Kick-off: portable combination key lockbox

Holiday-let hosts, carers and families need somewhere safe to leave house keys for people who arrive when nobody is in. We want a small lockbox that hangs by its own shackle from a rail, gate or door handle and opens with a code. It is a cheap household article, sold under several names, and we plan 100,000 a year.

What it must do:
- Hold four house keys, each up to 55 mm long, 25 mm across the bow and 2.5 mm thick.
- Hang from round rails up to 25 mm across.
- Use one code for both the shackle and the key compartment. We want at least 5,000 codes. The owner changes the code without tools, and only when the lock is open.
- Stay locked under a 1 kN pull on the shackle, even with only one digit wrong. The key compartment must also stay shut under that pull.
- Keep the compartment shut when someone pulls at it by hand with 300 N.
- Stay on its rail, loaded with keys, if the user shuts it and forgets to scramble the code.
- Need no more than 15 N at any control, since many users are elderly.

Limits:
- The body, with everything on it except the shackle, is at most 110 mm high, 80 mm wide and 24 mm thick.
- Empty mass is at most 350 g, so that it can be posted and carried in a pocket.
- It lives outdoors all year in rain and frost. It need not be watertight, but water must not stand in it.
- It must not come apart from outside with household tools such as a screwdriver.

Processes, materials and suppliers are open. Please give me a verdict on each of these points with your proposal, including any that you miss.

## Design

**Where the keys go, and where the lock goes**

Four keys stacked flat are 10 mm thick and need a well at least 25 mm wide. The lock needs its own chamber beside them, so that nobody can reach it through the open compartment. That gives two columns in an 80 mm width: keys on the left, lock on the right.

At least 5,000 codes means four dials of ten digits; three give only 1,000. I put the dials round the shackle's long leg, so that the leg is their axle. The alternative is a separate axle beside the leg. That adds at least a leg bore and a wall, 6.3 + 1.8 ≈ 8 mm, to a body that comes out 69 mm wide. At 77 mm it would just fit, but it adds metal to a tight mass budget and needs a link between dials and leg.

For the compartment I consider three openings. A drawer or flap at the bottom drops the keys when the box hangs. A door in the face needs a hinge pin lying along the face. An arm that forms the left edge, and swings about a post square to the face, drops straight onto that post in assembly. I take the arm. The mouth behind it starts 27.5 mm above the bottom, so the bows stand in a well below the sill. The well is 27 mm wide at the middle plane and 26.4 mm at the faces. A fence keeps the keys out of the hinge.

**Holding 1 kN on one wrong digit**

Only the long leg holds when locked; the short leg merely sits in a socket. With 35 mm between legs, a pull at the crown acts 17.5 mm off the long leg. For a 6 mm bar that is 17,500/21.2 + 1000/28.3 ≈ 860 MPa. A 5 mm bar would see about 1,480 MPa. Hardened C45 yields at around 1,400 MPa, so the bar is 6 mm.

The leg needs teeth. Swaging them from the bar would save a part, but I prefer a separate key, blanked from 2 mm C45 strip: one stroke gives square faces and the spacing of all five teeth. It costs a milled keyway. I cut the keyway across the plane of the U, near the neutral axis of that bending.

Round the leg sit four sleeves, one per dial. Each has an inner ring with one gap. Shut, four of the teeth each lie 0.2 mm under a ring; with the gaps in line they pass. One wrong ring takes the whole pull on about 2 mm² of flat tooth, some 500 MPa, and the zinc ring will dent. The tooth bar sees 1000/6.2 + 1000 × 2.4/3.2 ≈ 910 MPa, so it is hardened to 50 HRC.

The stroke is tooth 2.2 + ring 3.1 + clearances 0.2 and 0.5 = 6 mm. The diameters grow outward from the leg: sleeve 11.8 mm, dial 17.5 mm, body 21 mm thick.

**Changing the code**

A lever through the back would be another part and another hole. Instead the fifth tooth on the bar indexes the shackle. It stops the lift under the top wall, rides on a ledge while the shackle is swung aside, and finds a second slot after half a turn. Pushing down there makes the teeth bear on the rings and drive the sleeves 2.6 mm down, out of their dials. Each sleeve's two lugs drop into a slot in the front shell. They stand 144° apart, so they fit at one digit only, and a wrong dial cannot be unclutched. The spring (0.8 mm wire, about 1.9 N/mm) is pressed 3.5 mm when fitted and 6.1 mm at the end, so the push runs from about 7 to 12 N. A washer on its own shoulder keeps this force off the dials in normal use.

**One code for both**

The thumb latch is a bell crank. Its hook drops a claw 2.9 mm into a pocket in the arm's bolt. With the shackle shut, the short leg's end stands 0.2 mm above the hook, so the latch cannot lift. Pulling the shackle up frees it, and the box can stay on the rail meanwhile. A low hump on the top makes the short leg's socket 4.9 mm deep. Under 1 kN I estimate that the short leg springs up 3.1 mm. That leaves it in its socket, but the claw can then be lifted clear.

An O-ring grips the leg's foot, its 1.5 mm cord squeezed to 1.25 mm. I expect about 6 N against a loaded weight of about 3.2 N, so an unscrambled box stays up.

**Making 100,000 a year**

Shells, arm, latch, dials and sleeves are die castings, the rear shell in aluminium and the others in zinc. The shells are full of ribs and half bores that would be many separate parts in sheet steel. Aluminium would weigh about 40% as much, but it casts more slowly and wears dies faster; for a cheap product I stay with zinc wherever the mass limit allows, which is everywhere but in the rear shell.

The shells part on the shackle's axis, so every bore in that plane is two open halves and no side opening needs a slide. Walls are mostly 1.8 mm with 2° of draft. The arm is cored as a channel and needs two slides. Shells and arm are painted, dials chromed and the latch nickel plated; the sleeves are only tumbled. The dials' digits are rolled 0.3 mm deep into the lands before chroming and filled with black paint, since the comb would rub off a print. The shackle is bent, milled, hardened, chromed and baked. The dials click against a four-fingered comb of 0.15 mm stainless spring strip made in a progressive die. Both springs are coiled from stainless wire. The O-ring (5.5 × 1.5) and the shim washer (7 × 13 × 1) are bought.

Screws could be undone, so five posts cast on the front shell pass through the rear shell and are peened into sunk seats.

**Putting it together**

The tooth bar goes into its keyway, then the leg is threaded through the stacked sleeves and dials, followed by washer and spring. The front shell lies face down. In go the comb, the O-ring, the shackle set, the latch with its spring and the arm, all from above. The rear shell closes it, the action is tried, and the posts are peened.

**Check against the brief**

- Keys: met. Four take 10 mm of a 17.4 mm depth, 25 mm bows fit the 26.4 mm well, and 55 mm of length fits the pocket's 74 mm height.
- 25 mm rail: met at the drawn sizes, with the shackle turned half round. The rail fits the 29 mm between the legs, with about 43 mm above the thumb knob. The open short leg clears the box's face by only 35 − 3 − 10.5 = 21.5 mm, so the rail has to pass the side. There the leg's end stands 165.5 mm across and 49.4 mm up from the centre of the side's 147 mm arc, which leaves √(165.5² + 49.4²) − 147 ≈ 25.7 mm. Legs 34 mm apart would leave just under 25 mm. The 0.7 mm to spare must also cover the bending tolerance and the leg's play, so the leg spacing needs a lower limit on the drawing before release.
- Codes: met, 10,000 against 5,000, one code for shackle and keys, changed without tools and only with the lock open.
- 1 kN, one digit wrong: missed for the compartment, to be tested for the shackle. The steel stays below yield, but the ring dents, and above about 950 N the claw could be lifted clear. The dent adds to the leg's rise, so the claw must reach deeper. How deep has to be worked out together with the latch's swing and the bolt, which has only 1.2 mm left under its pocket.
- 300 N on the arm: to be tested. The hook's neck, 10 × 2.4 mm, sees 300 × 2.9/9.6 + 300/24 ≈ 100 MPa.
- Staying on the rail unscrambled: to be tested, 6 N against 3.2 N.
- 15 N at the controls: to be tested, as friction decides. The spring alone asks about 12 N for the code change; the arm's click is estimated at 9 N, and the knob needs 2 to 4 N. Lifting the shackle takes the O-ring's 6 N or so. The comb presses each dial with up to 3 N; the drag this makes at the rim is still to be measured.
- Size: met, about 98 mm high over the knob, 69 mm wide and 21 mm thick, against 110, 80 and 24 mm.
- Mass: met, about 296 g against 350 g: rear shell 51, front shell 126, shackle with tooth bar 46, arm 38, dials and sleeves 24, the rest 11. A zinc rear shell would weigh 128 g and bring the box to 372 g, so it is aluminium, though that casts more slowly.
- Weather: missed for standing water, otherwise to be tested. Pocket and lock chamber each have a 2 mm drain low in the back, but the stack spring's seat crosses the chamber above its drain and leaves only 0.15 mm round the leg. The leg's foot bore and the bolt's pocket are blind cups, and the space round the latch has no drain in its floor. All four need drain openings, which aren't in the model yet.
- Not opened with household tools: no screws; prying is to be tested.
- Cost: not costed.

Other weak spots: the aluminium is only 1.25 mm thick behind the dials, the zinc about 1 mm under the face marks, and both about 0.7 mm at the hump's roof. Resting on its ledge, the short leg clears the body by only 0.8 mm.

The model that follows doesn't have the deeper claw or the drain openings yet, and I hold its release for these and for the limit on the leg spacing.

design.py (build123d, millimetres) builds the pieces and their assembly, and ends with product, the parts list, where each made piece names the folder of its shop programs. Its other words: bodies: what moves as one, the first standing still; joins: how the copies of a body hold; joints: a tree, each at 0 in the pose drawn; after: joints that move first; holds_by: the pair that keeps a setting, or hand, or load; loose: taken away before the rest moves; lifted: off the floor for this move; flexible: thin and springy; stops: copies that meet at the end of a range; springs: their two ends; order: each copy with the way it comes from, and how far; show: about six seconds of the product at work; set: formed after fitting; beside: lies by the product; prop: only held or worked on; bends: pressed aside as the other moves; yearly: how many are made in a year; spec: the ratings, loads, sizes and flows of such a product; turn: leaves its place by turning.

FILE: design.py
"""Portable key box: a four-dial padlock whose body is a pocket, closed by a swing-out arm."""
from functools import cache
from math import atan2, cos, degrees, radians, sin, tan

from build123d import *


# The pieces are drawn with the arm shut: y runs up from the bottom edge, and the shells part at z = 0.
HEIGHT, WIDTH, HALF = 91, 69, 10.5
SIDE_R, CORNER_R, EDGE_R, TOP_R, RIM_R = 147, 6, 5, 2.6, 1
SIDE_CENTRE = (SIDE_R - WIDTH / 2, HEIGHT / 2)  # of the left side's arc
SHOULDER, SHOULDER_W, SHOULDER_SLOPE, SHOULDER_R, KNEE_R = (-24.2, 23.7), 8, 32, 6, 4.5
WALL, DRAFT, PLAY, END_PLAY = 1.8, 2, 0.3, 0.2
MOUTH_Y, KEY_WALL_X, DRAIN_D, DRAINS = (27.5, 75.5), 10.6, 2, [(0, 2.9), (25.3, 4)]
WELL_X, WELL_Y = 15.6, 26.5  # below the dials the key wall steps aside for the keys' bows
LEAN = tan(radians(DRAFT))

# Face of the front shell
PANEL_X, PANEL_Y, PANEL_R, PANEL_Z, PANEL_SLOPE = 12.6, (31, 78), 8, 7.5, 45
PAD_X, PAD_Y, PAD_R, PAD_Z, PAD_SLOPE = 19.5, 11, 7, 8, 20
BADGE_AT, BADGE_L, BADGE_W, BADGE_GROOVE = (4, 84), 23, 8.6, 0.9
ARROW_AT = (20.4, 81.6)  # the mark for the reset: turn and push
ARROW = [(0, 0), (2.2, 3), (0.8, 3), (0.8, 4.2), (2.8, 4.2), (2.8, 3.2), (5, 4.9), (2.8, 6.6), (2.8, 5.6), (0.8, 5.6),
         (0.8, 7.4), (-0.8, 7.4), (-0.8, 3), (-2.2, 3)]
MARK_DEPTH, DOT_D, WINDOW_L = 0.7, 2.4, 13.8

# Shackle, drawn lifted
BAR, SPAN, LEG_X, BEND_Y, SHORT_END, SWIVEL, BAR_CHAMFER = 6, 35, 21, 132.5, 94.5, 82, 0.4
LONG_END, LIFT, LOCK_PLAY, RESET, RESET_IDLE = 16.5, 6, 0.2, 2.6, 0.5
SHORT_X, FOOT_Y = LEG_X - SPAN, LONG_END - LIFT

TOOTH_W, TOOTH_L, TOOTH_TIP, TOOTH_R, TOOTH_ROOT, KEYWAY_W, KEYWAY_DEPTH = 2, 2.2, 4.5, 0.3, 2.8, 2.1, 3.3

# The short leg's socket stands in a hump on the top. It is 4.9 deep, and a pull of 1 kN springs the leg up by 3.1
SOCKET_D, SOCKET_Y, HUMP_HALF, HUMP_SLOPE = 6.6, SHORT_END - 1.1, 4, 26
HUMP = [(-19, 88), (-4, 88), (-4, 90.5), (-8.5, SOCKET_Y), (-19, SOCKET_Y)]

# An O-ring grips the leg's foot with about 6 N, over the last 2 mm of its way home
O_RING_BORE, O_RING_CORD, GLAND_W, GLAND_Y = 5.5, 1.5, 1.9, FOOT_Y + 1.7

# Dials and their clutch sleeves
DIALS, DIGITS, PITCH, DIAL_Y0 = 4, 10, 9.2, 39.8
DIAL_D, DIAL_W, SLOT_W, GROOVE_W, GROOVE_DEPTH = 17.5, 4.6, 5.5, 1.8, 0.6
SLEEVE_D, SLEEVE_BORE, GAP_W, DIAL_BORE, CRADLE_D = 11.8, 9.6, 2.6, 11.9, 12
LUG_R, LUG_W, LUG_L, LUG_Y, LUG_LEAD, LUG_SLOT = 6.9, 1.8, 1.8, 2.4, 0.6, 3.2
LUG_RAMP_L, LUG_RAMP_SLOPE = 1, 30  # the lead-in of the lugs' slot in each cradle
DIE_STEP = 0.1  # keeps the dies' mismatch off the running faces
DIGIT = 360 / DIGITS

# Seven strokes make up the numerals: each one's middle, width and height
STROKES = {"a": (0, 1.4, 2, 0.5), "b": (0.75, 0.7, 0.5, 1.9), "c": (0.75, -0.7, 0.5, 1.9), "d": (0, -1.4, 2, 0.5),
           "e": (-0.75, -0.7, 0.5, 1.9), "f": (-0.75, 0.7, 0.5, 1.9), "g": (0, 0, 2, 0.5)}
NUMERALS = ["abcdef", "bc", "abdeg", "abcdg", "bcfg", "acdfg", "acdefg", "abc", "abcdefg", "abcdfg"]
NUMERAL_DEPTH = 0.3
RING_L = LIFT - TOOTH_L - LOCK_PLAY - RESET_IDLE
DIAL_Y = [DIAL_Y0 + i * PITCH for i in range(DIALS)]
STACK_Y = (DIAL_Y[0] - PITCH / 2, DIAL_Y[-1] + PITCH / 2)
RIB_W, CRADLE_X, GUIDE_W = 2.2, 12.6, 11.6

# Coil springs: wire, outside diameter, active coils, free length, fitted length
STACK_SPRING, LATCH_SPRING = (0.8, 9.4, 3, 14.5, 11), (0.5, 4.5, 4, 9.2, 7.2)

# The washer (DIN 988) rests under the lowest cradle, so the sleeves float, and the spring doesn't brake the dials
WASHER_BORE, WASHER_D, WASHER_T, STACK_FLOAT = 7, 13, 1, 0.2
WASHER_Y = STACK_Y[0] - WASHER_T
SEAT_Y = WASHER_Y - STACK_SPRING[-1]

# Four teeth lock. The fifth indexes the shackle on a ledge, and retains it under the top wall
INDEX_Y = HEIGHT - WALL - TOOTH_L / 2
TOOTH_Y = [STACK_Y[0] + (i + 1) * PITCH + RESET_IDLE + TOOTH_L / 2 for i in range(DIALS)] + [INDEX_Y]
LEDGE_Y = INDEX_Y - TOOTH_L / 2 - PLAY
KEYWAY_Y = (TOOTH_Y[0] - 4, INDEX_Y + TOOTH_L / 2 + 0.9)

# Detent comb: a finger's middle line, along the key wall and away from it, and the inside radii of its bends
COMB_T, COMB_L, COMB_EDGE_Z, COMB_RISE, NOSE_HALF, NOSE_SLOPE = 0.15, 33, 6.6, 2.75, 1.5, 30
FINGER_W, SPINE_W, TOE_W, STRUT_W, STRUT_BEND, COMB_Z = 4.2, 1.2, 0.8, 2.6, 2, HALF - WALL - END_PLAY
NOSE_U, NOSE_FOOT, TOE_U = COMB_EDGE_Z - 0.15, COMB_RISE - NOSE_HALF * tan(radians(NOSE_SLOPE)), 13.6
FINGER = [(0, 0), (NOSE_U - NOSE_HALF, NOSE_FOOT), (NOSE_U, COMB_RISE), (NOSE_U + NOSE_HALF, NOSE_FOOT), (TOE_U, 0), (TOE_U + TOE_W, 0)]
COMB_BEND_R, COMB_SLOPE = 1.2, degrees(atan2(NOSE_FOOT, NOSE_U - NOSE_HALF))

# Arm
ARM_W, ARM_HALF, ARM_TOP, ARM_EDGE_R, SWING = 8.5, 9.5, 88, 6, 105
PIVOT, HUB_R, ARM_GAP, CHANNEL_Y = (-23.5, 7), 4.8, 0.1, 29.8
JOURNAL_D, PIVOT_BOSS_D, HEEL_X, HEEL_W, HEEL_Z, FENCE_R = 6, 8, (4.6, 7.4), 3.3, 5.5, 8.5
ROOT_GAP, ROOT_SLOPE = 1.8, 17
EAR_T, EAR_LEAN, EAR_MARK_Y, EAR_MARK_D, EAR_MARK_DEPTH = 4, 15, 9.6, 7.4, 0.3
EAR = [(-HUB_R, 0), (0, -HEEL_W), (HEEL_X[1], -HEEL_W), (HEEL_X[1], 0), (6.5, 5.5), (4.8, 14), (7, 18), (4.5, 21), (-1, 22),
       (-HUB_R, 15)]  # from the pivot
BOLT_HALF, BOLT_TIP, BOLT_LEAD, BOLT_CORNER = 5.5, -11.2, 1.9, 0.8
BOLT_Y = (81.4, 85.7)
CATCH_X, CATCH_DEPTH = (-17.2, -13.7), 3.1
WINDOW_X, FUNNEL = -17.8, 30  # the bolt's window widens outward and gathers it in
GRIP_AT, GRIP_L, GRIP_W, GRIP_LEAN, GRIP_RIBS = (-32.2, 79.3), 16, 13.5, -12, 13

# Thumb latch
KNOB_TOP, KNOB_W, KNOB_L, KNOB_LEAN, KNOB_GROOVES = (3.4, 97.5), 7, 11, 14, 4
LATCH_PIVOT, LATCH_T, LATCH_HUB_R, LATCH_SWING, KNOB_SLOT = (0, 83.5), 5, 3.8, 14.5, (1.4, 10.25)
TAIL_X, TAIL_END, TAIL_Y = 6.9, 9.5, MOUTH_Y[1] + WALL + LATCH_SPRING[-1]

# The shut short leg stands on the hook. The claw still holds when a pull of up to about 950 N springs the leg up
HOOK_T, NECK_Y, CLAW_Y = 10, (BOLT_Y[1] + END_PLAY, SHORT_END - LIFT - END_PLAY), BOLT_Y[1] - CATCH_DEPTH + 0.15
HOOK_BACK = [(-6, 87.2), (-7.5, 87.2), (-11, NECK_Y[1]), (-15.6, NECK_Y[1]), (-16.9, 86.8)]
HOOK_THROAT = [(-12.8, NECK_Y[0]), (-9.8, 82.9), (-6, 82.4)]
CLAW_RAMP = [(-16.9, 85.2), (-14.9, CLAW_Y)]  # starts above the bolt's blunt tip, which comes in high on its arc
CLAW = [*CLAW_RAMP, (CATCH_X[1] - 0.4, CLAW_Y), (CATCH_X[1] - 0.2, NECK_Y[0])]
TAIL = [(-2, 82), (0, TAIL_Y), (TAIL_END, TAIL_Y), (TAIL_END, 87.7), (3, 88.5)]
HOOK_ROOM = [(-16.9, 87), (-5, 87), (-5, 88.8), (-9.4, 91.3), (-13.2, 92.2), (-14.4, 92.2), (-16.3, 90.9)]

# Posts of the front shell, peened in the rear shell: the latch's round pivot and four square tenons
POST_D, TENON, POST_DRAFT, POST_PLAY, BOSS_D = 3.6, 3.2, 1.5, 0.15, 6.4
POSTS = [LATCH_PIVOT, PIVOT, (LEG_X, 7), (13.8, 83.6), (-15, 77.8)]
HEAD_D, HEAD_H, HEAD_Z = 4.6, 1, -9.2

KEY_T = 2.2
KEYS = {"Flat key-1": (-96.5, 57, 0, -22), "Shield key-1": (-79.5, 79.5, 0, -47), "Round key-1": (-57, 95.5, 0, -77),
        "Clover key-1": (-35, 62, WALL, -34), "Flat key-2": (-42.5, 40, WALL, -20)}

STANDING = (Align.CENTER, Align.CENTER, Align.MIN)
SIDE_AXIS = Axis((*SIDE_CENTRE, 0), (0, 0, -1))
SIDE_SECTION = Plane(SIDE_AXIS.position, x_dir=(1, 0, 0), z_dir=(0, -1, 0))


def along_y(x, y):
    """A plane on the parting whose normal runs up the box."""
    return Plane((x, y, 0), x_dir=(1, 0, 0), z_dir=(0, 1, 0))


def extrude_drafted(amount, angle=DRAFT, both=False, mode=Mode.ADD):
    """Extrudes the last sketch along z. It narrows by the angle, or widens if that is negative."""
    for solid in extrude(amount=abs(amount), dir=(0, 0, amount), mode=Mode.PRIVATE).solids():
        base, *walls, _ = solid.faces().sort_by(Axis((0, 0, 0), (0, 0, amount)))
        neutral = Plane(base.center(), z_dir=(0, 0, amount))
        solid = solid.draft(walls, neutral, angle)
        add([solid, solid.mirror(neutral)] if both else solid, mode=mode)


def block(x0, x1, y0, y1, height=HALF):
    """A drafted block that stands on the parting."""
    with BuildPart() as part:
        with BuildSketch(), Locations((x0, y0)):
            Rectangle(x1 - x0, y1 - y0, align=Align.MIN)
        extrude_drafted(height)
    return part.part


def bore(d, y0, y1, x=LEG_X):
    return Solid.make_cylinder(d / 2, y1 - y0, along_y(x, y0))


def post_r(z):
    return POST_D / 2 + z * tan(radians(POST_DRAFT))


def barrel_plan(inset):
    """The box's two curved sides and its bottom, running on past the top."""
    with BuildSketch() as plan:
        with Locations((0, inset)):
            Rectangle(2 * WIDTH, HEIGHT + 15, align=(Align.CENTER, Align.MIN))
        for side in (Pos(SIDE_CENTRE), Location((-SIDE_CENTRE[0], SIDE_CENTRE[1]), 180)):
            with Locations(side):
                Circle(SIDE_R - inset, mode=Mode.INTERSECT)
        fillet(plan.vertices().group_by(Axis.Y)[0], CORNER_R - inset)
    return plan.sketch


def barrel(inset=0, height=HALF, radius=EDGE_R):
    """Half of the outer form that the shells and the arm share."""
    with BuildPart() as part:
        add(barrel_plan(inset))
        extrude_drafted(height - inset)
        fillet(part.edges().group_by(Axis.Z)[-1].sort_by(Axis.Y)[:-1], radius - inset)
    return part.part


def lining():
    """The barrel's inside, with a bevel that follows its rounded edge."""
    with BuildPart() as part:
        add(barrel_plan(WALL - 0.1))
        extrude_drafted(HALF - WALL + 0.1)
        chamfer(part.edges().group_by(Axis.Z)[-1].sort_by(Axis.Y)[:-1], EDGE_R / 2)
    return part.part


def shell_plan(inset=0):
    """The top edge, the mouth and the shoulder: what the shells keep of the barrel."""
    slope = tan(radians(SHOULDER_SLOPE))
    knee = (SHOULDER[0] - SHOULDER_W, SHOULDER[1] - SHOULDER_W * slope)
    with BuildSketch() as plan:
        with Locations(SIDE_CENTRE):
            Circle(SIDE_R - ARM_W)
        Polygon(knee, (knee[0], -5), (0, -5), (0, SHOULDER[1] - SHOULDER[0] * slope), align=None)
        with Locations((0, HEIGHT)):
            Rectangle(WIDTH + 10, HEIGHT + 5, align=(Align.CENTER, Align.MAX), mode=Mode.INTERSECT)
        for corner, radius in ((SHOULDER, SHOULDER_R), (knee, KNEE_R), ((-WIDTH / 2, HEIGHT), TOP_R)):
            fillet(plan.vertices().sort_by_distance((*corner, 0))[0], radius)
        if inset:
            offset(amount=-inset, kind=Kind.INTERSECTION)
    return plan.sketch


def sunk_fields(inset=0):
    """What the dial panel and the two corner pads take out of the face. Their floors roll over at the box's edge."""
    panel = ((PANEL_X + 25, sum(PANEL_Y) / 2), (50, PANEL_Y[1] - PANEL_Y[0]), PANEL_R, PANEL_Z, PANEL_SLOPE, 3.5)
    pads = [((side * (PAD_X + 15), PAD_Y - 15), (30, 30), PAD_R, PAD_Z, PAD_SLOPE, 3) for side in (1, -1)]
    fields = []
    for centre, size, corner, floor, slope, roll in (panel, *pads):
        grow = inset / cos(radians(slope)) - 4 * tan(radians(slope))
        with BuildPart() as field:
            with BuildSketch(Plane.XY.offset(floor - 4)), Locations(centre):
                RectangleRounded(size[0] + 2 * grow, size[1] + 2 * grow, corner + grow)
            extrude_drafted(8, -slope)
            add(barrel(inset - 0.2, floor - 0.2, roll), mode=Mode.SUBTRACT)
        fields.append(field.part)
    return fields


def socket_hump():
    """Deepens the short leg's socket, and roofs the lifted hook."""
    with BuildPart() as hump:
        with BuildSketch() as plan:
            Polygon(*HUMP, align=None)
            fillet(plan.vertices().group_by(Axis.Y)[-1], RIM_R)
        extrude_drafted(HALF - RIM_R - END_PLAY)
        split(bisect_by=Plane(Pos(0, SOCKET_Y, HUMP_HALF) * Rot(HUMP_SLOPE - 90, 0, 0)), keep=Keep.BOTTOM)
    return hump.part


@cache
def shell_skin(front):
    """A shell's outside, solid, face up."""
    with BuildPart() as skin:
        add(barrel())
        add(shell_plan())
        extrude_drafted(HALF + 1, mode=Mode.INTERSECT)
        if front:
            fillet(skin.edges(Select.NEW), RIM_R)
            add(sunk_fields(), mode=Mode.SUBTRACT)
            with BuildSketch(Plane.XY.offset(HALF - MARK_DEPTH)):
                with Locations(BADGE_AT):
                    SlotOverall(BADGE_L, BADGE_W)
                    SlotOverall(BADGE_L - 2 * BADGE_GROOVE, BADGE_W - 2 * BADGE_GROOVE, mode=Mode.SUBTRACT)
                with Locations(ARROW_AT):
                    Polygon(*ARROW, align=None)
            extrude(amount=1, mode=Mode.SUBTRACT)
            with Locations(*[(LEG_X, y + PITCH / 2, PANEL_Z) for y in DIAL_Y[:-1]]):  # dots on the reading line
                Cone(DOT_D / 8, DOT_D / 2, 0.5, align=(Align.CENTER, Align.CENTER, Align.MAX), mode=Mode.SUBTRACT)
        else:
            chamfer(skin.edges(Select.NEW), RIM_R / 2)
            with Locations(*[(*post, HALF) for post in POSTS]):  # the peened heads lie sunk
                Hole(HEAD_D / 2 + PLAY, HALF + HEAD_Z)
        add(socket_hump())
    return skin.part


def hinge_fence():
    """A wall round the ear and its heel, from the floor to the mouth's sill, that keeps the keys out of the hinge."""
    with BuildSketch() as fence:
        for wall, mode in ((WALL, Mode.ADD), (0, Mode.SUBTRACT)):
            with BuildSketch(mode=mode) as outline:
                with Locations(Location(PIVOT, 90 + EAR_LEAN) * Pos(15, 0)):
                    SlotCenterToCenter(30, 2 * (FENCE_R + wall))
                split(bisect_by=along_y(0, MOUTH_Y[0] - WALL + wall), keep=Keep.BOTTOM)
                fillet(outline.vertices().group_by(Axis.Y)[-1], 0.6 + wall)
    return fence.sketch


def shell_pockets(front):
    """The key pocket with its mouth, and the cells between the ribs of the lock chamber."""
    wall, right, guide = KEY_WALL_X - WALL, WIDTH / 2, (LEG_X - GUIDE_W / 2, LEG_X + GUIDE_W / 2)
    comb = [sum(STACK_Y) / 2 + side * (COMB_L / 2 + PLAY) for side in (-1, 1)]
    cradle, roof = comb[0] - RIB_W, MOUTH_Y[1] + WALL
    ribs = [(wall, KEY_WALL_X, cradle, comb[front]), (wall, KEY_WALL_X, comb[1], roof),  # key wall; behind the comb it is the front shell's
            (-right, KEY_WALL_X, MOUTH_Y[1], roof),  # the pocket's roof
            (-right, WINDOW_X, MOUTH_Y[1], HEIGHT),  # jamb of the bolt's window
            (2 * TAIL_X - KEY_WALL_X, KEY_WALL_X, MOUTH_Y[1], roof + 1.5),  # socket of the latch spring
            (*guide, FOOT_Y - 1.5, GLAND_Y + GLAND_W / 2 + WALL),  # stops the shut leg, and holds the O-ring
            (WELL_X - 1, right, SEAT_Y - RIB_W, SEAT_Y),  # seat of the stack spring
            (CRADLE_X, 2 * LEG_X - CRADLE_X, WASHER_Y - RESET - WALL, comb[0]),  # guides the washer, and stops it at reset
            (wall, right, cradle, comb[0]),  # lowest cradle
            *[(CRADLE_X, right, y + SLOT_W / 2, y + PITCH - SLOT_W / 2) for y in DIAL_Y[:-1]],  # cradles between the dials
            (wall, right, comb[1], STACK_Y[1] + STACK_FLOAT + RIB_W),  # top cradle, whose shoulder takes the pull
            (*guide, comb[1], roof),  # with the top wall, it bears the leg against the pull's leverage
            (POSTS[3][0], right, LEDGE_Y - RIB_W, LEDGE_Y + 0.1)]  # ledge under the index tooth
    with BuildPart() as pockets:
        with BuildSketch():
            add(barrel_plan(WALL))
            add(shell_plan(WALL), mode=Mode.INTERSECT)
            with Locations((-right, MOUTH_Y[0])):
                Rectangle(right, MOUTH_Y[1] - MOUTH_Y[0], align=Align.MIN)
            for x0, x1, y0, y1 in ribs:
                with Locations((x0, y0)):
                    Rectangle(x1 - x0, y1 - y0, align=Align.MIN, mode=Mode.SUBTRACT)
            Polygon((WELL_X, 0), (WELL_X, cradle), (wall, cradle), (WELL_X - WALL, WELL_Y), (WELL_X - WALL, 0), align=None, mode=Mode.SUBTRACT)
            add(hinge_fence(), mode=Mode.SUBTRACT)
            with Locations(LATCH_PIVOT):
                Circle(BOSS_D / 2, mode=Mode.SUBTRACT)
            with Locations(*POSTS[2:]):
                Rectangle(BOSS_D, BOSS_D, mode=Mode.SUBTRACT)
            with Locations(Location(PIVOT, 245) * Pos(5, 0)):  # this boss runs into the wall
                SlotCenterToCenter(10, PIVOT_BOSS_D, mode=Mode.SUBTRACT)
            with Locations(Location(PIVOT, SWING + EAR_LEAN)):  # the open arm's heel lands on this corner
                Rectangle(13, 10, align=Align.MIN, mode=Mode.SUBTRACT)
        extrude_drafted(HALF - WALL)  # a foundry rounds these inside corners R0.4; here they are sharp
        add(lining(), mode=Mode.INTERSECT)
    return pockets.part


def bolt_window():
    """The bolt's way in: a funnel that takes in a tip 3 mm off its line."""
    with BuildPart() as window:
        add(block(-23, WINDOW_X + 0.5, BOLT_Y[0] - 0.4, BOLT_Y[1] + 1))
        split(bisect_by=Plane(Pos(WINDOW_X, 0, BOLT_HALF + 0.4) * Rot(0, FUNNEL, 0)), keep=Keep.BOTTOM)
    return window.part


def lug_ramp(half, y):
    """Leads a sleeve's lugs into the slot of the cradle under y, from either end of their backlash in the dial."""
    with BuildPart() as ramp:
        add(block(LEG_X - half, LEG_X + half, y - 2 * LUG_RAMP_L, y + LUG_RAMP_L))
        split(bisect_by=Plane(Pos(0, y - LUG_RAMP_L, LUG_SLOT) * Rot(LUG_RAMP_SLOPE, 0, 0)), keep=Keep.BOTTOM)
    return ramp.part

def shell_room(front):
    """All that is hollow in a shell: the pockets, the half bores and the notches."""
    tooth, slot, lug, hub, roof = TOOTH_TIP + 0.5, (GAP_W + PLAY) / 2, LUG_R + PLAY, HUB_R + 0.4, MOUTH_Y[1] + WALL
    with BuildPart() as room:
        add(shell_pockets(front))
        if front:
            add(sunk_fields(WALL), mode=Mode.SUBTRACT)
        add([bore(BAR + PLAY, FOOT_Y, HEIGHT + 1),  # long leg
             bore(SOCKET_D, HEIGHT - 3, SOCKET_Y + 1, SHORT_X),  # short leg
             bore(O_RING_BORE + 2 * O_RING_CORD, GLAND_Y - GLAND_W / 2, GLAND_Y + GLAND_W / 2),
             bore(STACK_SPRING[1] + 0.6, SEAT_Y + 2, WASHER_Y),
             bore(WASHER_D + 0.4, WASHER_Y - RESET, STACK_Y[0]),
             bore(CRADLE_D, WASHER_Y, STACK_Y[1] + STACK_FLOAT),  # sleeves
             bore(2 * tooth - END_PLAY, STACK_Y[1], TOOTH_Y[-2] + TOOTH_L / 2 + 0.4),  # the fourth tooth swivels here
             bore(2 * tooth, LEDGE_Y, HEIGHT - WALL + 0.1),  # and the index tooth here
             bore(LATCH_SPRING[1] + 0.5, roof, roof + 3, TAIL_X),
             *[bore(DIAL_D + 1, y - SLOT_W / 2 + PLAY, y + SLOT_W / 2 - PLAY) for y in DIAL_Y]])
        # The index tooth goes home through the rear shell's slot. Half a turn on, the front shell's lets it down to reset.
        add([block(LEG_X - slot, LEG_X + slot, LEDGE_Y - RIB_W - 1, LEDGE_Y + 1, tooth + 0.2),
             block(*KNOB_SLOT, HEIGHT - 3, HEIGHT + 1, LATCH_T / 2 + PLAY),  # its ends stop the latch
             bolt_window()])
        with BuildSketch():
            Polygon(*HOOK_ROOM, align=None)
        extrude_drafted(HOOK_T / 2 + PLAY)
        with Locations(LATCH_PIVOT):
            Cylinder(BOSS_D / 2 + PLAY, LATCH_T / 2 + END_PLAY, align=STANDING)
        with BuildSketch():  # the ear's slot, whose cheeks guide the ear over its whole length
            with Locations(Location(PIVOT, SWING + EAR_LEAN) * Pos(-hub, 0), Location(PIVOT, EAR_LEAN) * Pos(FENCE_R - 20, 0)):
                Rectangle(20, 25, align=Align.MIN)
            with Locations(PIVOT):
                Circle(hub)
        extrude_drafted(EAR_T / 2 + END_PLAY)
        if front:
            half = WINDOW_L / 2 + PANEL_Z * LEAN
            add([block(LEG_X - half, LEG_X + half, y - SLOT_W / 2, y + SLOT_W / 2) for y in DIAL_Y])
            # Both lugs of a sleeve fit this slot only at its digit; at any other, a cradle keeps the sleeve in its dial.
            add(block(LEG_X - lug, LEG_X + lug, WASHER_Y, DIAL_Y[-1], LUG_SLOT))
            add([lug_ramp(lug, y - SLOT_W / 2) for y in DIAL_Y])
        else:
            with BuildSketch():
                with Locations(LATCH_PIVOT):
                    Circle(POST_D / 2 + POST_PLAY)
                with Locations(*POSTS[1:]):
                    Rectangle(TENON + 2 * POST_PLAY, TENON + 2 * POST_PLAY)
            extrude_drafted(HALF, POST_DRAFT)
            with BuildSketch(Plane.XY.offset(HALF / 2)), Locations(*DRAINS):  # rain leaves the pocket and the lock chamber apart
                Circle(DRAIN_D / 2)
            extrude_drafted(HALF / 2)
    return room.part

def make_front_shell(peened=True):
    """As cast, the posts run on straight by the volume of their heads."""
    end = HEAD_Z if peened else HEAD_Z - HEAD_H * (HEAD_D / 2 / post_r(HEAD_Z - 1)) ** 2
    shoulder = -(EAR_T + END_PLAY) / 2
    with BuildPart() as shell:
        add(shell_skin(True))
        add(shell_room(True), mode=Mode.SUBTRACT)
        with BuildSketch(), Locations((KEY_WALL_X, sum(STACK_Y) / 2)):  # the key wall runs on to back the whole comb
            Rectangle(WALL, COMB_L, align=(Align.MAX, Align.CENTER))
        extrude_drafted(-COMB_Z)
        with Locations((*PIVOT, shoulder)):  # the arm's journal
            Cylinder(JOURNAL_D / 2, 3 - shoulder, align=STANDING)
        with Locations((*LATCH_PIVOT, end)):
            Cone(post_r(end), post_r(3), 3 - end, align=STANDING)
        with BuildSketch(), Locations(*POSTS[1:]):
            Rectangle(TENON, TENON)
        extrude_drafted(end, POST_DRAFT)
        if peened:
            with Locations(*[(*post, end - HEAD_H) for post in POSTS]):
                Cylinder(HEAD_D / 2, HEAD_H, align=STANDING)
    return shell.part


def make_rear_shell():
    """The plain back."""
    with BuildPart() as shell:
        add(shell_skin(False))
        add(shell_room(False), mode=Mode.SUBTRACT)
        mirror(about=Plane.XY, mode=Mode.REPLACE)
    return shell.part


def make_shackle():
    """The long leg lies on the y axis. Its keyway lies across the plane of the U, where a pull bends it least."""
    with BuildPart() as shackle:
        with BuildLine():
            Line((0, LONG_END), (0, BEND_Y))
            ThreePointArc((0, BEND_Y), (-SPAN / 2, BEND_Y + SPAN / 2), (-SPAN, BEND_Y))
            Line((-SPAN, BEND_Y), (-SPAN, SHORT_END))
        with BuildSketch(along_y(0, LONG_END)):
            Circle(BAR / 2)
        sweep()
        chamfer(shackle.faces().filter_by(GeomType.PLANE).edges(), BAR_CHAMFER)
        with BuildSketch(Plane.XY.offset(-BAR / 2)):  # a cross cut squares the end that takes the pull
            with Locations((0, sum(KEYWAY_Y) / 2 + KEYWAY_W / 4)):
                SlotOverall(KEYWAY_Y[1] - KEYWAY_Y[0] - KEYWAY_W / 2, KEYWAY_W, 90)
            with Locations((0, KEYWAY_Y[0] + KEYWAY_W / 2)):
                SlotCenterToCenter(KEYWAY_W, KEYWAY_W)
        extrude(amount=KEYWAY_DEPTH, mode=Mode.SUBTRACT)
    return shackle.part


def tooth_bar_outline():
    """Its corners; x runs out from the leg's axis."""
    flanks = [(x, y + side * TOOTH_L / 2) for y in TOOTH_Y
              for x, side in ((TOOTH_ROOT, -1), (TOOTH_TIP, -1), (TOOTH_TIP, 1), (TOOTH_ROOT, 1))]
    floor = BAR / 2 - KEYWAY_DEPTH
    return [(floor, KEYWAY_Y[0]), (TOOTH_ROOT, KEYWAY_Y[0]), *flanks[:-1], (floor, flanks[-1][1])]


def make_tooth_bar():
    """A feather key with five square teeth; the sleeves and the leg's guides keep it in its keyway."""
    with BuildPart() as bar:
        with BuildSketch() as outline:
            Polygon(*tooth_bar_outline(), align=None)
            fillet(outline.vertices(), TOOTH_R)
        extrude(amount=TOOTH_W)
    return bar.part


def make_dial():
    """Ten lands, each with its sunk numeral, between ten click grooves."""
    with BuildPart() as dial:
        with BuildSketch(Plane.XY.offset(-DIAL_W / 2)):
            Circle(DIAL_D / 2)
            with PolarLocations(DIAL_D / 2, DIGITS):
                Polygon((0, GROOVE_W / 2), (-GROOVE_DEPTH, GROOVE_W / 6), (-GROOVE_DEPTH, -GROOVE_W / 6), (0, -GROOVE_W / 2),
                        align=None, mode=Mode.SUBTRACT)
        extrude_drafted(DIAL_W, 1)
        with BuildSketch():
            Circle(DIAL_BORE / 2)
        extrude_drafted(DIAL_W / 2, -DRAFT, mode=Mode.SUBTRACT)
        with BuildSketch():  # a recess for the sleeve's lugs under each land
            Circle((DIAL_BORE + DIE_STEP) / 2)
            with PolarLocations(LUG_R + END_PLAY, DIGITS, DIGIT / 2):
                Rectangle(2, LUG_W + PLAY, align=(Align.MAX, Align.CENTER))
        extrude_drafted(-DIAL_W / 2, -DRAFT, mode=Mode.SUBTRACT)
        for i, numeral in enumerate(NUMERALS):  # upright when the box hangs
            way = Vector(1, 0).rotate(Axis.Z, (i + 0.5) * DIGIT)
            with BuildSketch(Plane(way * (DIAL_D / 2), x_dir=way.rotate(Axis.Z, 90), z_dir=way)):
                for x, y, width, height in [STROKES[stroke] for stroke in numeral]:
                    with Locations((x, y)):
                        Rectangle(width, height)
            extrude(amount=NUMERAL_DEPTH, both=True, mode=Mode.SUBTRACT)
    return dial.part


def make_sleeve():
    """Clutch sleeve: two lugs, four digits apart, mesh with the dial, and a tooth passes its inner ring only at the gap."""
    with BuildPart() as sleeve:
        for d, length in ((SLEEVE_D, PITCH - LUG_Y), (SLEEVE_D - DIE_STEP, -LUG_Y)):
            with BuildSketch(Plane.XY.offset(LUG_Y)):
                Circle(d / 2)
            extrude_drafted(length, 1)
        chamfer(sleeve.edges().sort_by(Axis.Z)[-1], 0.2)
        with BuildSketch(*[Plane(Rot(0, 0, angle) * Plane.YZ.location) for angle in (0, -4 * DIGIT)]) as lugs, Locations((0, LUG_Y)):
            Trapezoid(LUG_W, LUG_L, 90 - DRAFT, align=(Align.CENTER, Align.MIN))
            chamfer(lugs.vertices().group_by(Axis.Y)[-1], LUG_LEAD)  # their pointed tops find the dial's recesses
        extrude(amount=LUG_R)
        ring = Plane.XY.offset(PITCH - RING_L)
        with BuildSketch(ring):
            Circle(SLEEVE_BORE / 2)
        extrude_drafted(RING_L - PITCH, -1.5, mode=Mode.SUBTRACT)
        with BuildSketch(ring):
            Circle((BAR + PLAY) / 2)
            Rectangle(GAP_W, SLEEVE_BORE, DIGIT / 2, align=(Align.CENTER, Align.MIN))
            Circle(SLEEVE_BORE / 2, mode=Mode.INTERSECT)
        extrude_drafted(RING_L, -1.5, mode=Mode.SUBTRACT)
    return sleeve.part


def make_comb():
    """Four low arches with round noses stand on the key wall, and a strut sets the comb between the shells. It is drawn unloaded:
    in its groove each nose is pressed back 0.45 (1.7 N), on a land 0.8 (3 N), once the dial's play is taken up."""
    knee = Vector(STRUT_BEND, 0).rotate(Axis.Z, COMB_SLOPE)
    spine = [FINGER[0], Vector(SPINE_W, 0).rotate(Axis.Z, COMB_SLOPE)]
    fingers = [(y - sum(STACK_Y) / 2, FINGER_W, FINGER) for y in DIAL_Y]
    with BuildPart() as comb:
        for y, width, line in (*fingers, (0, STRUT_W, [FINGER[0], knee, (COMB_EDGE_Z + COMB_Z, knee.Y)]), (0, COMB_L, spine)):
            with BuildSketch(Plane.XZ.offset(y)):
                with BuildLine():
                    FilletPolyline(*line, radius=COMB_BEND_R + COMB_T / 2) if len(line) > 2 else Line(*line)
                trace(line_width=COMB_T)
            extrude(amount=width / 2, both=True)
    return comb.part


def grip_grooves():
    """Grooves along the arm's rounded edge, inside a thumb-shaped patch. No flank overhangs the die's pull."""
    step, centre = 82 / GRIP_RIBS, Vector(ARM_EDGE_R - SIDE_R + (ARM_HALF - ARM_EDGE_R) * LEAN, ARM_HALF - ARM_EDGE_R)
    points = []
    for k in range(GRIP_RIBS):
        crest = centre + Vector(0, ARM_EDGE_R - 0.1).rotate(Axis.Z, k * step)
        points += [crest, crest + Vector(-0.52, 0).rotate(Axis.Z, min(k * step + 50, 87))]
    points += [points[-1] + Vector(-2, -0.3), (-SIDE_R - 2, HALF + 1), (centre.X + 0.5, HALF + 1)]
    with BuildPart() as grooves:
        with BuildSketch(SIDE_SECTION):
            Polygon(*points[::-1], align=None)
        revolve(axis=SIDE_AXIS, revolution_arc=20)
        with BuildSketch(), Locations(Location(GRIP_AT, GRIP_LEAN)):
            SlotOverall(GRIP_L, GRIP_W)
        extrude_drafted(HALF + 1, -DRAFT, mode=Mode.INTERSECT)
    return grooves.part


def arm_channel(depth=45):
    """The arm's hollow, open toward the pocket; its upper end wall runs on as the bolt's underside."""
    wall = WALL + 0.2
    with BuildPart() as channel:
        with BuildSketch(SIDE_SECTION.rotated((0, 0, 30))) as section:
            with Locations((wall - SIDE_R, 0)):
                Trapezoid(2 * (ARM_HALF - wall + depth * LEAN), depth, 90 - DRAFT, rotation=90, align=(Align.CENTER, Align.MAX))
            chamfer(section.vertices().group_by(Axis.X)[0], ARM_EDGE_R / 2)
        revolve(axis=SIDE_AXIS, revolution_arc=60)
        with BuildSketch(), Locations((-20, (CHANNEL_Y + BOLT_Y[0]) / 2)):
            Trapezoid(BOLT_Y[0] - CHANNEL_Y + 60 * LEAN, 60, 90 - DRAFT, rotation=90)
        extrude(amount=HALF, both=True, mode=Mode.INTERSECT)
    return channel.part


def catch_pocket():
    """The pocket in the bolt's top that the claw drops into, between two cheeks."""
    with BuildPart() as pocket:
        with BuildSketch(along_y(sum(CATCH_X) / 2, BOLT_Y[1] - CATCH_DEPTH)):
            RectangleRounded(CATCH_X[1] - CATCH_X[0], LATCH_T + 2 * PLAY, 0.4)
        extrude(amount=25, taper=-DRAFT)
    return pocket.part


def make_arm():
    """The strip of the barrel that lies outside the mouth, with its ear, grips and bolt."""
    ear_frame = Location(PIVOT, EAR_LEAN)
    with BuildPart() as arm:
        add(barrel(0, ARM_HALF, ARM_EDGE_R - 0.2))
        add(shell_plan(-ARM_GAP))
        extrude_drafted(HALF, -1, mode=Mode.SUBTRACT)
        add(block(-WIDTH, 0, -5, ARM_TOP), mode=Mode.INTERSECT)
        fillet(arm.edges().filter_by(lambda e: e.center().Y > ARM_TOP - 1 and e.center().Z > 1).sort_by(Axis.X)[:-1], RIM_R)
        split(bisect_by=Plane(Location(SHOULDER, SHOULDER_SLOPE) * Pos(0, ROOT_GAP) * Rot(-90 - ROOT_SLOPE, 0, 0)), keep=Keep.TOP)
        add(grip_grooves(), mode=Mode.SUBTRACT)
        with BuildSketch() as ear, Locations(ear_frame):
            Polygon(*EAR, align=None)
            fillet(ear.vertices().sort_by(Axis.Y)[4:], 2)
            Circle(HUB_R)
        extrude_drafted(EAR_T / 2)
        with Locations(ear_frame * Pos(0, EAR_MARK_Y, EAR_T / 2)):  # the round on the ear, where the die's ejector bears
            Hole(EAR_MARK_D / 2, EAR_MARK_DEPTH)
        with BuildSketch(), Locations(ear_frame * Pos(HEEL_X[0], -HEEL_W)):  # the heel that stops the open arm
            Rectangle(HEEL_X[1] - HEEL_X[0], HEEL_W, align=Align.MIN)
        extrude_drafted(HEEL_Z)
        with Locations(PIVOT):
            Hole(JOURNAL_D / 2 + POST_PLAY, EAR_T)
        with BuildPart() as bolt:
            with BuildSketch():
                Polygon((-24, BOLT_Y[0] - 0.5), (BOLT_TIP, BOLT_Y[0] - 0.5), (BOLT_TIP, BOLT_Y[1] - BOLT_LEAD),
                        (BOLT_TIP - BOLT_LEAD, BOLT_Y[1]), (-24, BOLT_Y[1]), align=None)
            extrude_drafted(BOLT_HALF, 1)
            chamfer(bolt.edges().group_by(Axis.Z)[-1].sort_by(Axis.X)[-2:], BOLT_CORNER)
        mirror(about=Plane.XY)
        add([catch_pocket(), arm_channel()], mode=Mode.SUBTRACT)
    return arm.part


def make_latch():
    """A bell crank: ribbed knob, a broad hook with its claw, and a tail that bears on the spring."""
    with BuildPart() as latch:
        with BuildSketch() as outline:
            with Locations(Location(KNOB_TOP, KNOB_LEAN)):
                Rectangle(KNOB_W, KNOB_L, align=(Align.CENTER, Align.MAX))
                with GridLocations(KNOB_W / (KNOB_GROOVES + 1), 0, KNOB_GROOVES + 2, 1):
                    Rectangle(0.6, 0.6, rotation=45, mode=Mode.SUBTRACT)
            with Locations(LATCH_PIVOT):
                Circle(LATCH_HUB_R)
            Polygon(*HOOK_BACK, *CLAW, *HOOK_THROAT, *TAIL, align=None)
            fillet(outline.vertices().sort_by_distance((*CLAW[-1], 0))[0], 0.3)
        extrude_drafted(LATCH_T / 2, both=True)
        with BuildSketch():  # the neck spreads over the bolt's cheeks
            Polygon(*HOOK_BACK, (CLAW[0][0], NECK_Y[0]), *HOOK_THROAT, align=None)
        extrude_drafted(HOOK_T / 2, both=True)
        with Locations(LATCH_PIVOT):
            Hole(post_r(LATCH_T / 2) + POST_PLAY, LATCH_T)
        add(bore(2.6, TAIL_Y - 1.5, TAIL_Y + 1, TAIL_X))  # spigot for the spring
    return latch.part


def make_o_ring():
    with BuildPart() as ring:
        Torus((O_RING_BORE + O_RING_CORD) / 2, O_RING_CORD / 2)
    return ring.part


def make_ring(outside, inside, length):
    with BuildPart() as ring:
        Cylinder(outside / 2, length, align=STANDING)
        Hole(inside / 2)
    return ring.part


def make_spring(wire, outside, coils, free, fitted):
    return make_ring(outside, outside - 2 * wire, fitted)


def make_key(bow, blade, tip, half_round=False):
    """One of the user's keys: its bow, its blade's width, and how far the tip lies from the bow's middle."""
    with BuildPart() as key:
        with BuildSketch() as plan:
            if bow == "clover":
                with Locations((-4, 0), (0, 6), (0, -6), (1, 0)):
                    Circle(5.2)
                with Locations((-4.2, 0)):
                    Circle(2.4, mode=Mode.SUBTRACT)
            elif bow == "shield":
                Polygon((-12, 10), (-12, -10), (7, -11), (13, -4), (13, 4), (7, 11), align=None)
                fillet(plan.vertices(), 4)
                Polygon((-9, 9), (-9, -9), (0, 0), align=None, mode=Mode.SUBTRACT)
                fillet(plan.vertices(Select.LAST), 1.3)
            else:
                RectangleRounded(18, 22, 5)
                with Locations((-1.5, 0)):
                    RectangleRounded(8.5, 15.5, 1.5, mode=Mode.SUBTRACT)
            with Locations((3, 0)):
                RectangleRounded(0.42 * tip - 3, blade + 3, 1, align=(Align.MIN, Align.CENTER))
                if not half_round:
                    RectangleRounded(tip - 3, blade, 2, align=(Align.MIN, Align.CENTER))
        extrude(amount=KEY_T)
        with BuildSketch(Plane.YZ.offset(tip)):
            if half_round:
                Circle(blade / 2)
                split(bisect_by=Plane.ZX)
            else:
                with Locations((0, KEY_T)):
                    Rectangle(blade / 3, 1.2)
        extrude(amount=-0.7 * tip, mode=Mode.ADD if half_round else Mode.SUBTRACT)
    return key.part


BOX = Pos(0, 0, HALF)
SHACKLE = BOX * Pos(LEG_X, 0) * Rot(0, SWIVEL, 0)
ARM = BOX * Pos(PIVOT) * Rot(0, 0, SWING) * Pos(PIVOT).inverse()
COMB = BOX * Pos(KEY_WALL_X + COMB_T / 2, sum(STACK_Y) / 2) * Rot(0, 90 + DRAFT, 0) * Pos(-COMB_EDGE_Z, 0)


def on_leg(y, x=LEG_X):
    return BOX * Location(along_y(x, y))


def laid(key):
    return Location(KEYS[key][:3], (0, 0, KEYS[key][3]))


def outward(key):
    return [-cos(radians(KEYS[key][3])), -sin(radians(KEYS[key][3])), 0]


if __name__ == "__main__":
    dial, sleeve, flat_key = make_dial(), make_sleeve(), make_key("frame", 6.5, 45)
    assembly = Compound(children=[
        BOX * make_rear_shell(),  # Rear shell-1
        BOX * make_front_shell(),  # Front shell-1
        SHACKLE * make_shackle(),  # Shackle-1
        SHACKLE * Rot(0, 90, 0) * Pos(0, 0, -TOOTH_W / 2) * make_tooth_bar(),  # Tooth bar-1
        on_leg(GLAND_Y) * make_o_ring(),  # Friction ring-1
        *[on_leg(y) * dial for y in DIAL_Y],  # Dial
        *[on_leg(y - PITCH / 2) * Rot(0, 0, -DIGIT / 2) * sleeve for y in DIAL_Y],  # Sleeve
        on_leg(WASHER_Y) * make_ring(WASHER_D, WASHER_BORE, WASHER_T),  # Washer-1
        on_leg(SEAT_Y) * make_spring(*STACK_SPRING),  # Stack spring-1
        COMB * make_comb(),  # Detent comb-1
        ARM * make_arm(),  # Arm-1
        BOX * make_latch(),  # Thumb latch-1
        on_leg(TAIL_Y - LATCH_SPRING[-1], TAIL_X) * make_spring(*LATCH_SPRING),  # Latch spring-1
        laid("Flat key-1") * flat_key,  # Flat key-1
        laid("Flat key-2") * flat_key,  # Flat key-2
        laid("Shield key-1") * make_key("shield", 7, 39, half_round=True),  # Shield key-1
        laid("Round key-1") * make_key("frame", 6.4, 42, half_round=True),  # Round key-1
        laid("Clover key-1") * make_key("clover", 5, 25),  # Clover key-1
    ])

WHEELS = range(1, DIALS + 1)
LEG, UP, DOWN, OUT, BACK = [LEG_X, LEDGE_Y, HALF], [0, 1, 0], [0, -1, 0], [0, 0, 1], [0, 0, -1]
CROWN = list((SHACKLE * Pos(-SPAN / 2, BEND_Y + SPAN / 2)).position)
TEETH = [-sin(radians(SWIVEL)), 0, -cos(radians(SWIVEL))]
CLUTCHES = [f"clutch {i}" for i in WHEELS]

product = {
    "name": "Portable combination key lock box",
    "yearly": 100000,
    "pieces": {
        "Front shell": {"folder": "front_shell", "material": "zinc", "finish": "black paint", "set": True},
        "Rear shell": {"folder": "rear_shell", "material": "aluminium", "finish": "black paint"},
        "Shackle": {"folder": "shackle", "material": "steel C45", "finish": "chrome"},
        "Tooth bar": {"folder": "tooth_bar", "material": "steel C45", "finish": "nickel"},
        "Friction ring": {"bought": f"ORING {O_RING_BORE}x{O_RING_CORD}", "material": "rubber NBR"},
        "Dial": {"folder": "dial", "material": "zinc", "finish": "chrome"},
        "Sleeve": {"folder": "sleeve", "material": "zinc", "finish": "zinc"},
        "Washer": {"bought": "shim ring 7 x 13 x 1, stainless, DIN 988", "material": "stainless steel 304", "finish": "stainless steel", "grams": 0.7},
        "Stack spring": {"folder": "stack_spring", "material": "stainless steel 304", "finish": "stainless steel"},
        "Detent comb": {"folder": "detent_comb", "material": "stainless spring steel 301", "finish": "stainless steel", "flexible": True},
        "Arm": {"folder": "arm", "material": "zinc", "finish": "silver paint"},
        "Thumb latch": {"folder": "thumb_latch", "material": "zinc", "finish": "nickel"},
        "Latch spring": {"folder": "latch_spring", "material": "stainless steel 304", "finish": "stainless steel"},
        **{f"{kind} key": {"bought": f"the user's house key, {kind.lower()}", "material": "brass", "finish": "nickel", "grams": 8, "prop": True}
           for kind in ("Flat", "Shield", "Round", "Clover")},
    },
    "bodies": {
        "box": ["Rear shell-1", "Front shell-1", "Detent comb-1", "Friction ring-1"],
        "shackle": ["Shackle-1", "Tooth bar-1"], "arm": ["Arm-1"], "latch": ["Thumb latch-1"],
        **{f"dial {i}": [f"Dial-{i}"] for i in WHEELS}, **{f"sleeve {i}": [f"Sleeve-{i}"] for i in WHEELS[1:]},
        "sleeve 1": ["Sleeve-1", "Washer-1"],  # the washer is only pressed on by the spring, and may slip round
        "stowed key": ["Clover key-1"],
        "other keys": [key for key in KEYS if key != "Clover key-1"],  # each lies loose and is picked up on its own
    },
    "joins": [["Front shell-1", "Rear shell-1", "stake"]],
    "joints": [
        # It swivels only when lifted. The whole stroke needs the right code; half a turn on, it ends at the reset's depth
        {"name": "shackle", "type": "turn-slide", "on": "box", "moves": "shackle", "at": LEG, "axis": UP, "range": [-LIFT, 0],
         "after": {"shackle.turn": -SWIVEL}, "holds_by": "hand", "lifted": True},
        # The hook holds the arm only when shut; open, it swings freely
        {"name": "arm", "type": "hinge", "on": "box", "moves": "arm", "at": [*PIVOT, HALF], "axis": OUT, "range": [-SWING, 0],
         "after": {"latch": -LATCH_SWING}, "holds_by": ["Thumb latch-1", "Arm-1"]},
        # The short leg blocks the latch until the shackle is lifted
        {"name": "latch", "type": "hinge", "on": "box", "moves": "latch", "at": [*LATCH_PIVOT, HALF], "axis": OUT, "range": [-LATCH_SWING, 0]},
        *[{"name": f"dial {i}", "type": "hinge", "on": "box", "moves": f"dial {i}", "at": [LEG_X, DIAL_Y[i - 1], HALF], "axis": UP,
           "holds_by": ["Detent comb-1", f"Dial-{i}"]} for i in WHEELS],
        # The teeth push the four sleeves down together, and each dial then turns without its sleeve
        *[{"name": f"clutch {i}", "type": "slide", "on": f"dial {i}", "moves": f"sleeve {i}", "at": [LEG_X, DIAL_Y[i - 1], HALF], "axis": UP,
           "range": [-RESET, 0], "after": dict.fromkeys(CLUTCHES[:i - 1], -RESET)} for i in WHEELS],
        {"name": "stowed key", "type": "slide", "on": "box", "moves": "stowed key", "at": KEYS["Clover key-1"][:3],
         "axis": outward("Clover key-1"), "range": [-22, 65], "after": {"other keys": 100}, "loose": True},
        {"name": "other keys", "type": "slide", "on": "box", "moves": "other keys", "at": KEYS["Flat key-2"][:3],
         "axis": outward("Flat key-2"), "range": [0, 100], "loose": True},
    ],
    "stops": [*[{"joint": "arm", "at": at, "between": ["Arm-1", "Rear shell-1"]} for at in (0, -SWING)],
              *[{"joint": "latch", "at": at, "between": ["Thumb latch-1", "Rear shell-1"]} for at in (0, -LATCH_SWING)]],
    "bends": [["Detent comb-1", f"Dial-{i}"] for i in WHEELS],
    "springs": [{"copy": "Stack spring-1", "from": ["box", [LEG_X, SEAT_Y, HALF]], "to": ["sleeve 1", [LEG_X, WASHER_Y, HALF]]},
                {"copy": "Latch spring-1", "from": ["box", [TAIL_X, TAIL_Y - LATCH_SPRING[-1], HALF]], "to": ["latch", [TAIL_X, TAIL_Y, HALF]]}],
    "beside": [key for key in KEYS if KEYS[key][2] == 0],

    "order": [
        {"group": "leg", "steps": [{"put": ["Shackle-1"]}, {"put": ["Tooth bar-1"], "from": TEETH, "travel": 8}]},
        {"group": "shackle set", "steps": [
            *[{"put": [f"{piece}-{i}"], "from": UP, "travel": 12} for i in WHEELS for piece in ("Sleeve", "Dial")],
            {"put": ["@leg"], "turn": {"at": LEG, "axis": UP, "angle": -SWIVEL}, "from": UP, "travel": 60},
            *[{"put": [name], "from": DOWN, "travel": 20} for name in ("Washer-1", "Stack spring-1")]]},
        {"put": ["Front shell-1"]},  # it lies face down with its posts up, and the shackle goes in lying flat
        *[{"put": [name], "from": BACK, "travel": 25}
          for name in ("Detent comb-1", "Friction ring-1", "@shackle set", "Thumb latch-1", "Latch spring-1", "Arm-1", "Rear shell-1")],
        *[{"put": [key], "from": outward(key), "travel": 60} for key in reversed(KEYS)],  # the user's, not the factory's
    ],
    "show": [
        {"move": {"other keys": 100}, "seconds": 0.6},
        {"move": {"stowed key": -22}, "seconds": 0.5},
        {"move": {"latch": -LATCH_SWING, "arm": -SWING}, "seconds": 1.4},
        {"move": {"latch": 0}, "seconds": 0.2},
        {"move": {"shackle.turn": -SWIVEL}, "seconds": 0.9},
        {"move": {"shackle.slide": -LIFT}, "seconds": 0.5},
        {"move": {f"dial {i}": DIGIT * (-1) ** i for i in WHEELS}, "seconds": 0.7},
    ],
    "spec": {"use": "outdoor", "loads": [{"on": "Shackle-1", "newtons": 1000, "way": UP, "at": CROWN}]},
}
